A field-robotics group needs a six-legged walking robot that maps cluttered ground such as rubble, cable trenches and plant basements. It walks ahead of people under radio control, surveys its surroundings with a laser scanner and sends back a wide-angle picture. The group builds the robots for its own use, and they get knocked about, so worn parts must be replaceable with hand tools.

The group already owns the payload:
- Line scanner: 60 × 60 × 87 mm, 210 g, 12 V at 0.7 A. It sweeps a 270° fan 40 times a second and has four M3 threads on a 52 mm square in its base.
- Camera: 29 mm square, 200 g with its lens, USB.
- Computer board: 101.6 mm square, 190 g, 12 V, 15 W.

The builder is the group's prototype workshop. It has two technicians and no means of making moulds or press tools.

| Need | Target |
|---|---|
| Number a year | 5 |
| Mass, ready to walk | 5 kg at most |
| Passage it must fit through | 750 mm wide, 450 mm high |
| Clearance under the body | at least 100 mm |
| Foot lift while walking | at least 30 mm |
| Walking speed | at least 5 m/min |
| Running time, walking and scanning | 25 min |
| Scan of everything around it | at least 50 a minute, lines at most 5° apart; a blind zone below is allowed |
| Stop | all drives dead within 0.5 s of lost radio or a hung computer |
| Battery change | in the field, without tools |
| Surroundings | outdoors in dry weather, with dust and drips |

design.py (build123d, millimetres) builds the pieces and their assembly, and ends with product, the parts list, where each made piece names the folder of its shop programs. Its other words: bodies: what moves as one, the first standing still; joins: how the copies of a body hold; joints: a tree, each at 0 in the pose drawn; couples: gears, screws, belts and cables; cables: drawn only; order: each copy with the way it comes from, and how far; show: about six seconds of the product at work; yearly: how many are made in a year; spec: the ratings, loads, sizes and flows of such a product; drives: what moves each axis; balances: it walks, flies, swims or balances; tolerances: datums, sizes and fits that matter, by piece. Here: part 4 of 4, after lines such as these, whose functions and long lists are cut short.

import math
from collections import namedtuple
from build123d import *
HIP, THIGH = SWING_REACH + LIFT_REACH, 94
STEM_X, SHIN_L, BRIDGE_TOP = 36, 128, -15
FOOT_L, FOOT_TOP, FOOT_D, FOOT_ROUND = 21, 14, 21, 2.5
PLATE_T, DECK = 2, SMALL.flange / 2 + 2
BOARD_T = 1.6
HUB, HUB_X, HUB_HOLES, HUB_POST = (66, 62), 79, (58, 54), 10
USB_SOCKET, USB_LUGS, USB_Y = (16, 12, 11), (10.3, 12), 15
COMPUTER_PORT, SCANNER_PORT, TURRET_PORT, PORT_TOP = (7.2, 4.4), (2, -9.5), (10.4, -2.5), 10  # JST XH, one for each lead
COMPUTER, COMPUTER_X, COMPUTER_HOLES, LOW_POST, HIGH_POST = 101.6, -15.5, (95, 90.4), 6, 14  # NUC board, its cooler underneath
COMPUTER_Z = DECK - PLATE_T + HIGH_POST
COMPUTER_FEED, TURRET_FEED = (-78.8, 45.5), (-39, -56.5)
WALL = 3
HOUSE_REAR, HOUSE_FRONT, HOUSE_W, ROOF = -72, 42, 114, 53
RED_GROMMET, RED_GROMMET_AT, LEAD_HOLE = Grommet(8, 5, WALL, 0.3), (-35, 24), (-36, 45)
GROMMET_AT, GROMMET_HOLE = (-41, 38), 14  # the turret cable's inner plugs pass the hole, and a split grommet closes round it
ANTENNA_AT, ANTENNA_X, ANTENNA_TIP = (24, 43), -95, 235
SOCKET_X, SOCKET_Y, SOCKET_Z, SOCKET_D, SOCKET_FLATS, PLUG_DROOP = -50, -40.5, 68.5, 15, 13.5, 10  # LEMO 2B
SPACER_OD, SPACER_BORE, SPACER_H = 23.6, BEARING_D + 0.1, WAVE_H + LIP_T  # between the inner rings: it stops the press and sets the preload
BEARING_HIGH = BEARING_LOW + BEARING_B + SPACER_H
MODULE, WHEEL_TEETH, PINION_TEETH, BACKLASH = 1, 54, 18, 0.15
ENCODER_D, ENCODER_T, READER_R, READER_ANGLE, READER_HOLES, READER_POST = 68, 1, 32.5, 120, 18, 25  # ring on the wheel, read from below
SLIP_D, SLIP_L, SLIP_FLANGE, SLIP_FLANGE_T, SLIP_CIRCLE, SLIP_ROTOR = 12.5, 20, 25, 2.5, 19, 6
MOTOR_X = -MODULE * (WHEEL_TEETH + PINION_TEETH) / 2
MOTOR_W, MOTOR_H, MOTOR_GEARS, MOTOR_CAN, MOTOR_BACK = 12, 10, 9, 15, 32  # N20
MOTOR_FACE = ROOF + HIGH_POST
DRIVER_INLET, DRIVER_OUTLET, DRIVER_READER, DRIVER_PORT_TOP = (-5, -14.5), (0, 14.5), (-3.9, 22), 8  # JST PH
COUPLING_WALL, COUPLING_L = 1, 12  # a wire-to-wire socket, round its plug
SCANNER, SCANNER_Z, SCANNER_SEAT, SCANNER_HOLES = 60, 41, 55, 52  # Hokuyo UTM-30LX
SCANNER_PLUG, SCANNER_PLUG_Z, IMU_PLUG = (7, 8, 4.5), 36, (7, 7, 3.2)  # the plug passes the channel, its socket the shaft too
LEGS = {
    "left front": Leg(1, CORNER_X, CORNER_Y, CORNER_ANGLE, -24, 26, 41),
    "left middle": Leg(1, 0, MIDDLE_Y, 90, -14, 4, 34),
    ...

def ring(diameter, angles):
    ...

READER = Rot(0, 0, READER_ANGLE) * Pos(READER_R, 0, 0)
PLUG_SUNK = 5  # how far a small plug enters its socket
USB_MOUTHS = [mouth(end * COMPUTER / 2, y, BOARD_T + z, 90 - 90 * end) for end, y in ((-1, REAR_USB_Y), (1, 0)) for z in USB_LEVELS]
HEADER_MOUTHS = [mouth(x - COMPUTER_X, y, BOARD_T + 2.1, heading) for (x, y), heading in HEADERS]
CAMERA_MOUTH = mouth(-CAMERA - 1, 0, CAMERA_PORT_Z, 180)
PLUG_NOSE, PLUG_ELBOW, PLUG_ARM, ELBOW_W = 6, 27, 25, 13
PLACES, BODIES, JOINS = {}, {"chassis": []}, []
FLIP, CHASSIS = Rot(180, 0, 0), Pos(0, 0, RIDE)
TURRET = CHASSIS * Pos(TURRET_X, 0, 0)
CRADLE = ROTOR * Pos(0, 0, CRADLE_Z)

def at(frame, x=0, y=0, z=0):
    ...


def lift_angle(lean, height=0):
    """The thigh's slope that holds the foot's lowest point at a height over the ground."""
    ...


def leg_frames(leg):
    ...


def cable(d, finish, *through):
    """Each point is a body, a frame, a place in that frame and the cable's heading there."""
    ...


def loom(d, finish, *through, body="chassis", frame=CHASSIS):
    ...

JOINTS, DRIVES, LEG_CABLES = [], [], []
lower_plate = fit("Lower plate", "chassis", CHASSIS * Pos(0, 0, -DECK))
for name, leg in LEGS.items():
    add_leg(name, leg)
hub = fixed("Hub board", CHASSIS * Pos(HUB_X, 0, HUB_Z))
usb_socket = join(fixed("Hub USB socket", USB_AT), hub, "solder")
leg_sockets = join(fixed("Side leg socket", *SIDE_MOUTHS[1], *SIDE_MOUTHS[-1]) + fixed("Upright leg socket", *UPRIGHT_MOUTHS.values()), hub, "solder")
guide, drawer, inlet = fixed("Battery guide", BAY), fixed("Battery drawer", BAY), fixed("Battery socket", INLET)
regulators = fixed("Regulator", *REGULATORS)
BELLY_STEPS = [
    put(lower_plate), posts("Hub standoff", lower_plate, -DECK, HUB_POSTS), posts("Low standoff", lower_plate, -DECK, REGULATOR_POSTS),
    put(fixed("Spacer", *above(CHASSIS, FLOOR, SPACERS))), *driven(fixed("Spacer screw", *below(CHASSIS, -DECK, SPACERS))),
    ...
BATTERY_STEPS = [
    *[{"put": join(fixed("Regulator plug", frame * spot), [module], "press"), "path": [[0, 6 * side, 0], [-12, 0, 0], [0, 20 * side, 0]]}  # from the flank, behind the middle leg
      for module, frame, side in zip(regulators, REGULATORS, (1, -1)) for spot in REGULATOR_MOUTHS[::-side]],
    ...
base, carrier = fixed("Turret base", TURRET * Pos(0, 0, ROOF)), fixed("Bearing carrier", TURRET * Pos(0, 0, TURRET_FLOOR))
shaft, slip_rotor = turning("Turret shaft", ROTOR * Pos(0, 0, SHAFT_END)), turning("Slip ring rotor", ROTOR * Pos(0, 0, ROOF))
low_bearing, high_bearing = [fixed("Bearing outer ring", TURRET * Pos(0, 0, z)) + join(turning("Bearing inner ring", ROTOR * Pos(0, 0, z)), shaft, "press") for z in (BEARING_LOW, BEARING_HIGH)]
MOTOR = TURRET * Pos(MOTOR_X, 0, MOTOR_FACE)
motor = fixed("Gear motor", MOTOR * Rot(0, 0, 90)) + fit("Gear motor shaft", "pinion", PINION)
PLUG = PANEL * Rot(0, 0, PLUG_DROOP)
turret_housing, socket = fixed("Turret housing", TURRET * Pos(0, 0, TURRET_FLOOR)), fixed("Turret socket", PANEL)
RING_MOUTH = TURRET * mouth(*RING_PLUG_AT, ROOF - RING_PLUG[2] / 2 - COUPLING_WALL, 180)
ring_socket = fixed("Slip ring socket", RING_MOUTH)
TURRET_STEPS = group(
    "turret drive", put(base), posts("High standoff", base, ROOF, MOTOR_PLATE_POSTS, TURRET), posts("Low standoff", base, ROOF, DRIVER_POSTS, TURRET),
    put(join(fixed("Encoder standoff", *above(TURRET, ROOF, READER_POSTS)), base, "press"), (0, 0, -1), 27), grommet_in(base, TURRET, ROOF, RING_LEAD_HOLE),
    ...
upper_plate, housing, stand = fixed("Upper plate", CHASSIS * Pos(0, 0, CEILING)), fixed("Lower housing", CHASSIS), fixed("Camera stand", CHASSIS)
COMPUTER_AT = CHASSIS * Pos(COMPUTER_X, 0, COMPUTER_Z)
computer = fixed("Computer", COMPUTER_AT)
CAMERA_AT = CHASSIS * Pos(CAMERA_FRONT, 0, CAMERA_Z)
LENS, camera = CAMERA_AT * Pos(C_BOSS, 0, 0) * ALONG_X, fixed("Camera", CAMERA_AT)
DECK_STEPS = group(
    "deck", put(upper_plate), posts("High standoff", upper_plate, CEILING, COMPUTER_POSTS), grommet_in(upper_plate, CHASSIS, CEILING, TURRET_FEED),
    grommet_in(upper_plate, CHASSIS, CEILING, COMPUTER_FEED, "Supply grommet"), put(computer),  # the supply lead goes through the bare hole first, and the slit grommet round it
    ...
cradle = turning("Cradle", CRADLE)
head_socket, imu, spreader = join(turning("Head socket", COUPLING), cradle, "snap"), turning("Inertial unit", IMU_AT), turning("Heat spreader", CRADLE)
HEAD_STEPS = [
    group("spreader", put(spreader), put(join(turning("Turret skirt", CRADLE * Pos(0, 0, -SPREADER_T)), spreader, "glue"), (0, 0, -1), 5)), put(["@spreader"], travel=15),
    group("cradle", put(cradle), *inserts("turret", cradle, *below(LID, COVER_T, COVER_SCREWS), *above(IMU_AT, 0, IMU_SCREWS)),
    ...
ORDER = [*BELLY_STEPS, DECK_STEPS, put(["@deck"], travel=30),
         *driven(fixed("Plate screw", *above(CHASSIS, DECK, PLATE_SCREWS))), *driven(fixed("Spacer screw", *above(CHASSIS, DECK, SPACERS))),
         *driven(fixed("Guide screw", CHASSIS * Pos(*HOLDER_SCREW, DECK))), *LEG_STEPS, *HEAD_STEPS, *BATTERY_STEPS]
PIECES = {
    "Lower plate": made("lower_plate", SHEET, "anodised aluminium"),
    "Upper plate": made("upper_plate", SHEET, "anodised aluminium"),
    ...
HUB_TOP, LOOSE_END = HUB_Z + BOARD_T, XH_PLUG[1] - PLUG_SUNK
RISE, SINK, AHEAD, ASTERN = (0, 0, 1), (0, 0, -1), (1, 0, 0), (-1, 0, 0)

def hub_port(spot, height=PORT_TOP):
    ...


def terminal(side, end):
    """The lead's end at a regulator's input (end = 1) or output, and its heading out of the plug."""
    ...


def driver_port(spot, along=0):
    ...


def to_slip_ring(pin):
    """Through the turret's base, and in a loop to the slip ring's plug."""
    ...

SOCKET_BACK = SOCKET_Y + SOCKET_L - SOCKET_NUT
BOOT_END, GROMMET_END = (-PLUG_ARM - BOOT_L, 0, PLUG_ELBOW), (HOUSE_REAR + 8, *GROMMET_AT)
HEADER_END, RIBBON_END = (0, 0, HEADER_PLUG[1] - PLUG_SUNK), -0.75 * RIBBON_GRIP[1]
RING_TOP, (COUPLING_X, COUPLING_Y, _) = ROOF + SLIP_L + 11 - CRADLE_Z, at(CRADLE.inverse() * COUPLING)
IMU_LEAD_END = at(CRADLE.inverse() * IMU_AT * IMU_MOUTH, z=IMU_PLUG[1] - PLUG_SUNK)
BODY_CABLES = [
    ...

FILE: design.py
    *[loom(2.2, finish, *start, ((TURRET_FEED[0] + apart, TURRET_FEED[1], DECK - PLATE_T / 2), RISE), ((-29 + apart, -61, 30), (0.2, -0.2, 1)),
           ((-39, -60, 39 + apart), (-1, 0.1, 0)), ((-53, -52, 42 + apart), (-0.3, 1, 0)), ((GROMMET_END[0], GROMMET_END[1] + apart, GROMMET_END[2] + 1), ASTERN))
      for apart, finish, start in ((-1.15, "red plastic", [terminal(-1, -1), ((-40, -68, 2), (0, 0.5, 1))]),
                                   (1.15, "grey plastic", [(hub_port(TURRET_PORT), (0.3, -0.2, 1)), ((98, -15, 11), (0.2, -1, 0)), ((89, -29, 11), (-1, -0.5, 0)), ((68, -36, 12.5), (-1, -0.4, 0)),
                                                           ((20, -51, 12), (-1, -0.2, 0)), ((-12, -55, 12), (-1, -0.1, -0.1)), ((-29, -56, 6), ASTERN)]))],
    # computer: servo bus, camera, turret, aerial; the last two lie in loops, so that they are plugged with the housing held 70 up
    cable(3.5, "black rubber", ("chassis", COMPUTER_AT * HEADER_MOUTHS[1], HEADER_END, RISE),
          *[("chassis", CHASSIS, *point) for point in (((-10, -62, 29), (1, 0, -0.4)), ((3, -51, 23.5), (0.8, 1, -0.1)), ((HOUSE_FRONT - WALL, *RED_GROMMET_AT), AHEAD), ((100, -35, 23), (1, 0.05, -0.05)),
                                                       ((125, -27, 15), (0.5, 1, -0.7)), ((HUB_X + HUB[0] / 2 + 8, USB_Y - 13, HUB_TOP + USB_SOCKET[2] / 2), (0, 1, 0)))]),
    cable(1, "black plastic", ("chassis", CAMERA_AT * CAMERA_MOUTH, (0, RIBBON_END, 3), (0, -1, 0)), ("chassis", CHASSIS, (49.5, 0, 26), ASTERN), ("chassis", COMPUTER_AT * USB_MOUTHS[-1], (0, RIBBON_END, 7.4), (0, 1, -0.1))),  # ribbon
    cable(2.5, "black plastic", ("chassis", COMPUTER_AT * HEADER_MOUTHS[0], HEADER_END, RISE),
          *[("chassis", CHASSIS, *point) for point in (((-50, -48.5, 34), (0, -1, 0.1)), ((-42, -56, 35), (1, 0, 0.1)), ((-24, -54, 41), (1, 0.1, 0.3)), ((-17, -46, 43.5), (0, 1, 0.1)), ((-26, -38.5, 44), ASTERN),
                                                       ((*GROMMET_END[:2], GROMMET_END[2] - 1.3), ASTERN))]),
    loom(1.2, "black plastic", ((HOUSE_REAR + WALL + 7, *ANTENNA_AT), AHEAD), ((-22, 26, 43), (1, 0.2, 0)), ((-8, 37, 40.5), (0, 1, -0.1)), ((-22, 46, 38.5), ASTERN), ((-38, 33, 37), (0, -1, 0)),
         ((-24, 15, 37.5), (1, -0.7, 0)), ((COMPUTER_X + 2, 6, COMPUTER_Z + BOARD_T + 3), (1, -0.5, -1))),
    # turret; the socket's wires to the board lie in a loop behind the guard, so that they are plugged with the cover held 60 up
    cable(6, "black rubber", ("chassis", PLUG, BOOT_END, ASTERN), ("chassis", CHASSIS, (-99, -57, 49), (-0.1, 1, -0.8)), ("chassis", CHASSIS, (HOUSE_REAR - 4, *GROMMET_AT), AHEAD), ("chassis", CHASSIS, GROMMET_END, AHEAD)),
    cable(1.2, "black plastic", ("chassis", PLUG, (-PLUG_ARM, 6, PLUG_ELBOW), (-1, 0.1, 0.1)), ("chassis", CHASSIS, (-103, -64, 50), (0, 0.3, -1)), ("chassis", CHASSIS, (HOUSE_REAR - 2, GROMMET_AT[0] - 6, GROMMET_AT[1] - 2), (1, 0.4, 0))),  # the plug's lanyard
    *[loom(1.2, finish, ((SOCKET_X + pin, SOCKET_BACK, SOCKET_Z + 3), (0, 1, 0.3)), ((-52, -4, 77 + 0.7 * pin), (-0.1, 1, 0.3)), ((-52.5, 13, 80 + 0.7 * pin), (0, 1, 0)), ((-58.5, 19, 80 + 0.7 * pin), ASTERN),
           ((-64.5, 13, 80 + 0.7 * pin), (0, -1, 0)), ((-63.5 + pin / 2, -3, 78.5 + 0.7 * pin), (0.1, -1, -0.2)), (driver_port(DRIVER_INLET, pin - 1), SINK), frame=TURRET)
      for pin, finish in ((-2, "black plastic"), (0, "red plastic"), (2, "white plastic"))],
    loom(2, "white plastic", (driver_port(DRIVER_OUTLET), (0.2, 0, 1)), ((-49, 21, 76), (1, 0.4, 0)), ((-42, 24, 68), SINK), ((-42.5, 15, 60), (0, -1, -0.3)), ((-43, 5, 53), (0, -0.4, -1)),
         ((MOTOR_X - MOTOR_H / 2, 2, MOTOR_FACE - MOTOR_GEARS - MOTOR_CAN - 2.5), (0.5, 0, -1)), frame=TURRET),
    cable(2, "grey plastic", ("chassis", TURRET, driver_port(DRIVER_READER), RISE), ("chassis", TURRET, (-48, 27, 79), AHEAD), ("chassis", TURRET * READER, (0, READER_HOLES / 2 + 3.7, ROOF + READER_POST), (-0.6, -1, 0))),
    *[loom(1.2, finish, ((SOCKET_X + 2 + pin, SOCKET_BACK, SOCKET_Z - 3), (0, 1, 0)), ((-43.5, -13 - pin, 64), (1, 0, -0.2)), ((-40.5, -19, 62.5 + pin), (0.3, -1, 0)), *to_slip_ring(pin), frame=TURRET) for pin, finish in ((-1.4, "black plastic"), (0, "red plastic"))],
    loom(1.2, "grey plastic", (driver_port(DRIVER_INLET, 3), RISE), ((-53, -9, 71), (1, 0.2, -0.9)), ((-43, -17, 60.5), (0.6, -1, -0.1)), *to_slip_ring(1.4), frame=TURRET),  # the scanner's sync pulse
    *[loom(1.2, finish, (at(TURRET.inverse() * RING_MOUTH, pin, 0, -COUPLING_L), AHEAD), ((13 - pin, -24, 45), (0, 1, -0.5)), ((5, -9 + pin, 41.5), (-0.7, 1, 0)), ((pin, 0, ROOF - SLIP_FLANGE_T), RISE), frame=TURRET)
      for pin, finish in ((-1.4, "black plastic"), (0, "red plastic"), (1.4, "grey plastic"))],
    # cradle: from the slip ring to the head's socket and to the inertial unit's plug; the scanner's own lead, with a loop over the inertial unit
    *[loom(d, finish, *through, body="turret", frame=CRADLE) for d, finish, through in (
        (3, "grey plastic", [((0.5, 1, RING_TOP), RISE), ((3, 1.5, 3), RISE), ((-7, 2, 12.5), ASTERN), ((-22, 3, 8), ASTERN), ((-40, 4, 8), (-1, 0.1, 0)), ((-50, 15, 10), (0, 1, 0.3)),
                             ((COUPLING_X, COUPLING_Y, SCANNER_PLUG_Z - COUPLING_L), RISE)]),
        (2, "grey plastic", [((-0.5, -1.6, RING_TOP), RISE), ((1, -1.5, 4), RISE), ((-7, -1, 12), ASTERN), ((-22, 0, 8), ASTERN), ((-39, 0, 10), (-1, 0, 0.3)), (IMU_LEAD_END, RISE)]),
        (3, "black plastic", [((COUPLING_X, COUPLING_Y, SCANNER_PLUG_Z + SCANNER_PLUG[1] - PLUG_SUNK), RISE), ((-48, 10, 56), (0, -1, 0)), ((-48, -9, 56), (0, -1, 0)), ((-48, -25, 38), SINK), ((-50, -15, 11), (0, 1, -0.5)),
                              ((-39, -4, 7.5), AHEAD), ((-15, -4, 7), (1, -0.3, 0)), ((0, -11.5, 7), AHEAD), ((15, -4, 7), (1, 0.5, 0)), ((32, 0, 7), AHEAD), ((40, 0, SCANNER_Z - SCANNER / 2), (1, 0, 1))]))]]

TRIPODS = [("left front", "right middle", "left rear"), ("right front", "left middle", "right rear")]
PAIRS = [("left front", "right rear"), ("left middle", "right middle"), ("right front", "left rear")]
STANCE, STRIDE, BEAT, TURRET_TURNS = HIP + 95, 90, 0.22, 3  # the feet walk close in, which spares the lift servos; a beat is in seconds
SWUNG, HOPPED = [(0.15, 25), (0.5, 40), (0.85, 25), (1, 0)], [(0.5, 30), (1, 0)]  # a lifted foot, beat by beat: share of its way, and height


def foot_reach(lean, height=0):
    """How far the middle of the sole lies outside the swing axis."""
    a = math.radians(lean)
    return HIP + THIGH * math.cos(math.radians(lift_angle(lean, height))) + STEM_X * math.cos(a) + (SHIN_L + FOOT_L) * math.sin(a)


def foothold(leg, ahead):
    """Where a foot stands from its hip: on its straight track, or for None as drawn."""
    if ahead is None:
        return Vector(ring(2 * foot_reach(leg.lean), [leg.heading + leg.swing])[0])
    return Vector(ring(2 * STANCE, [leg.heading])[0]) + Vector(ahead * STRIDE / 2, 0)


def leg_moves(name, foot, height):
    """The three joints' moves that bring a foot there."""
    leg, low, high = LEGS[name], -45, 45
    while high - low > 0.001:
        lean = (low + high) / 2
        low, high = (lean, high) if foot_reach(lean, height) < foot.length else (low, lean)
    swing = (math.degrees(math.atan2(foot.Y, foot.X)) - leg.heading + 180) % 360 - 180
    lift, drawn = lift_angle(lean, height), leg_frames(leg)
    return {f"{name} swing": round(swing - leg.swing, 1), f"{name} lift": round(lift - drawn.lift, 1), f"{name} knee": round(lean - lift - drawn.knee, 1)}


def walk(strides):
    """The feet step in by pairs, walk the tripod gait with the planted ones pushing back together, and step out again."""
    spread = lambda ahead: {name: ahead if name in TRIPODS[0] else -ahead for name in LEGS}
    steps = [*[(pair, HOPPED, {name: spread(-1)[name] for name in pair}) for pair in PAIRS],
             *[(TRIPODS[0], SWUNG, spread(1)), (TRIPODS[1], SWUNG, spread(-1))] * strides,
             *[(pair, HOPPED, dict.fromkeys(pair)) for pair in PAIRS[::-1]]]
    start, moves = dict.fromkeys(LEGS), []
    for lifted, arc, change in steps:
        end = start | change
        for k, point in enumerate(arc, 1):
            moves.append({})
            for name, leg in LEGS.items():
                share, height = point if name in lifted else (k / len(arc), 0)
                moves[-1] |= leg_moves(name, foothold(leg, start[name]) * (1 - share) + foothold(leg, end[name]) * share, height)
        start = end
    return [{"move": {"turret": round(360 * TURRET_TURNS * k / len(moves)), **move}, "seconds": BEAT, "steady": True} for k, move in enumerate(moves, 1)]


product = {
    "name": "Six-legged walking robot with a spinning laser scanner",
    "yearly": 5,
    "pieces": PIECES,
    "bodies": BODIES,
    "joins": JOINS,
    "joints": [*JOINTS,
               {"name": "turret", "type": "hinge", "on": "chassis", "moves": "turret", "at": at(TURRET, z=BEARING_HIGH), "axis": [0, 0, 1]},
               {"name": "turret motor", "type": "hinge", "on": "chassis", "moves": "pinion", "at": at(MOTOR), "axis": [0, 0, 1]}],
    "couples": [{"follows": "turret motor", "drive": "turret", "ratio": -WHEEL_TEETH / PINION_TEETH, "between": ["Pinion-1", "Turret wheel-1"]}],
    "drives": [*DRIVES, {"joint": "turret", "by": motor, "rated": 0.12, "peak": 0.5, "speed": 360}],
    "balances": True,
    # Rails
    #   battery      11.1 V, 25 A: the pack's protection board, XT60 at the rear edge, 2.5 mm2 leads to the hub, blade fuse
    #   servo rail   11.1 V, 18 A: the hub's MOSFET. A watchdog keeps it on only while the computer pulses it, so that the radio's stop key, lost radio, 3.3 V a cell,
    #                a hung computer or a pulled USB lead cuts the legs and the turret motor within 0.3 s; so does the main switch
    #   each leg     11.1 V, 3 A: a resettable fuse at its JST VH port guards the lead and the servos' own 3 A plugs; walking draws 1.8 A, and a stalled leg (6.9 A) trips it
    #   switched     11.1 V, 3.2 A: 5 A fuse, JST VH and main switch; it feeds the hub's 5 V logic and both regulators, and without it the servo rail is open
    #   computer     12 V, 3 A: left regulator, yellow and red leads, barrel plug; the computer's USB gives 5 V to the camera (0.6 A) and the inertial unit (0.1 A)
    #   scanner      12 V, 3 A: right regulator, 12-pole cable and push-pull plug; 0.7 A
    #   turret motor 11.1 V, 1.5 A: from the servo rail through its own fuse and the same cable; 0.2 A, 0.8 A at stall
    # Loads
    #   18 servos, each with its driver and encoder inside: one three-wire chain a leg, hub - swing - lift - knee; USB lead from a header of the computer to the hub's bus adapter
    #   turret motor and its encoder: the turret board's bridge, six-wire lead; the board hangs on the servo bus
    #   the turret board's 5 V, 49 mA for its controller and both encoders: a SOT-223 regulator on the ground planes
    #   the turret's own encoder: five-wire lead to the turret board, which latches the angle at each sync pulse of the scanner
    #   scanner and inertial unit: supply and a USB pair each, through the computer's second header, turret cable, slip ring plug and slip ring, and then a plug for each
    #   camera: USB 3 ribbon; aerial: coaxial lead to the radio card; the computer's blower is part of the computer
    "cables": [*LEG_CABLES, *BODY_CABLES],
    "order": ORDER,
    "tolerances": {"Bearing spacer": {"general": "ISO 2768-mK", "datums": [[SPACER_OD / 2 - 0.5, 0, 0]], "features": [{"at": [SPACER_OD / 2 - 0.5, 0, SPACER_H], "place": 0.03}]}},  # 1 N of preload
    "show": walk(strides=2),
    "spec": {"grams": 4500, "volts": 11.1, "watts": 100, "run_hours": 0.42, "use": "outdoor",
             "loads": [{"on": "Foot-5", "newtons": 23, "way": [0, 0, 1]}]},  # a tripod's lone leg bears half the weight
}
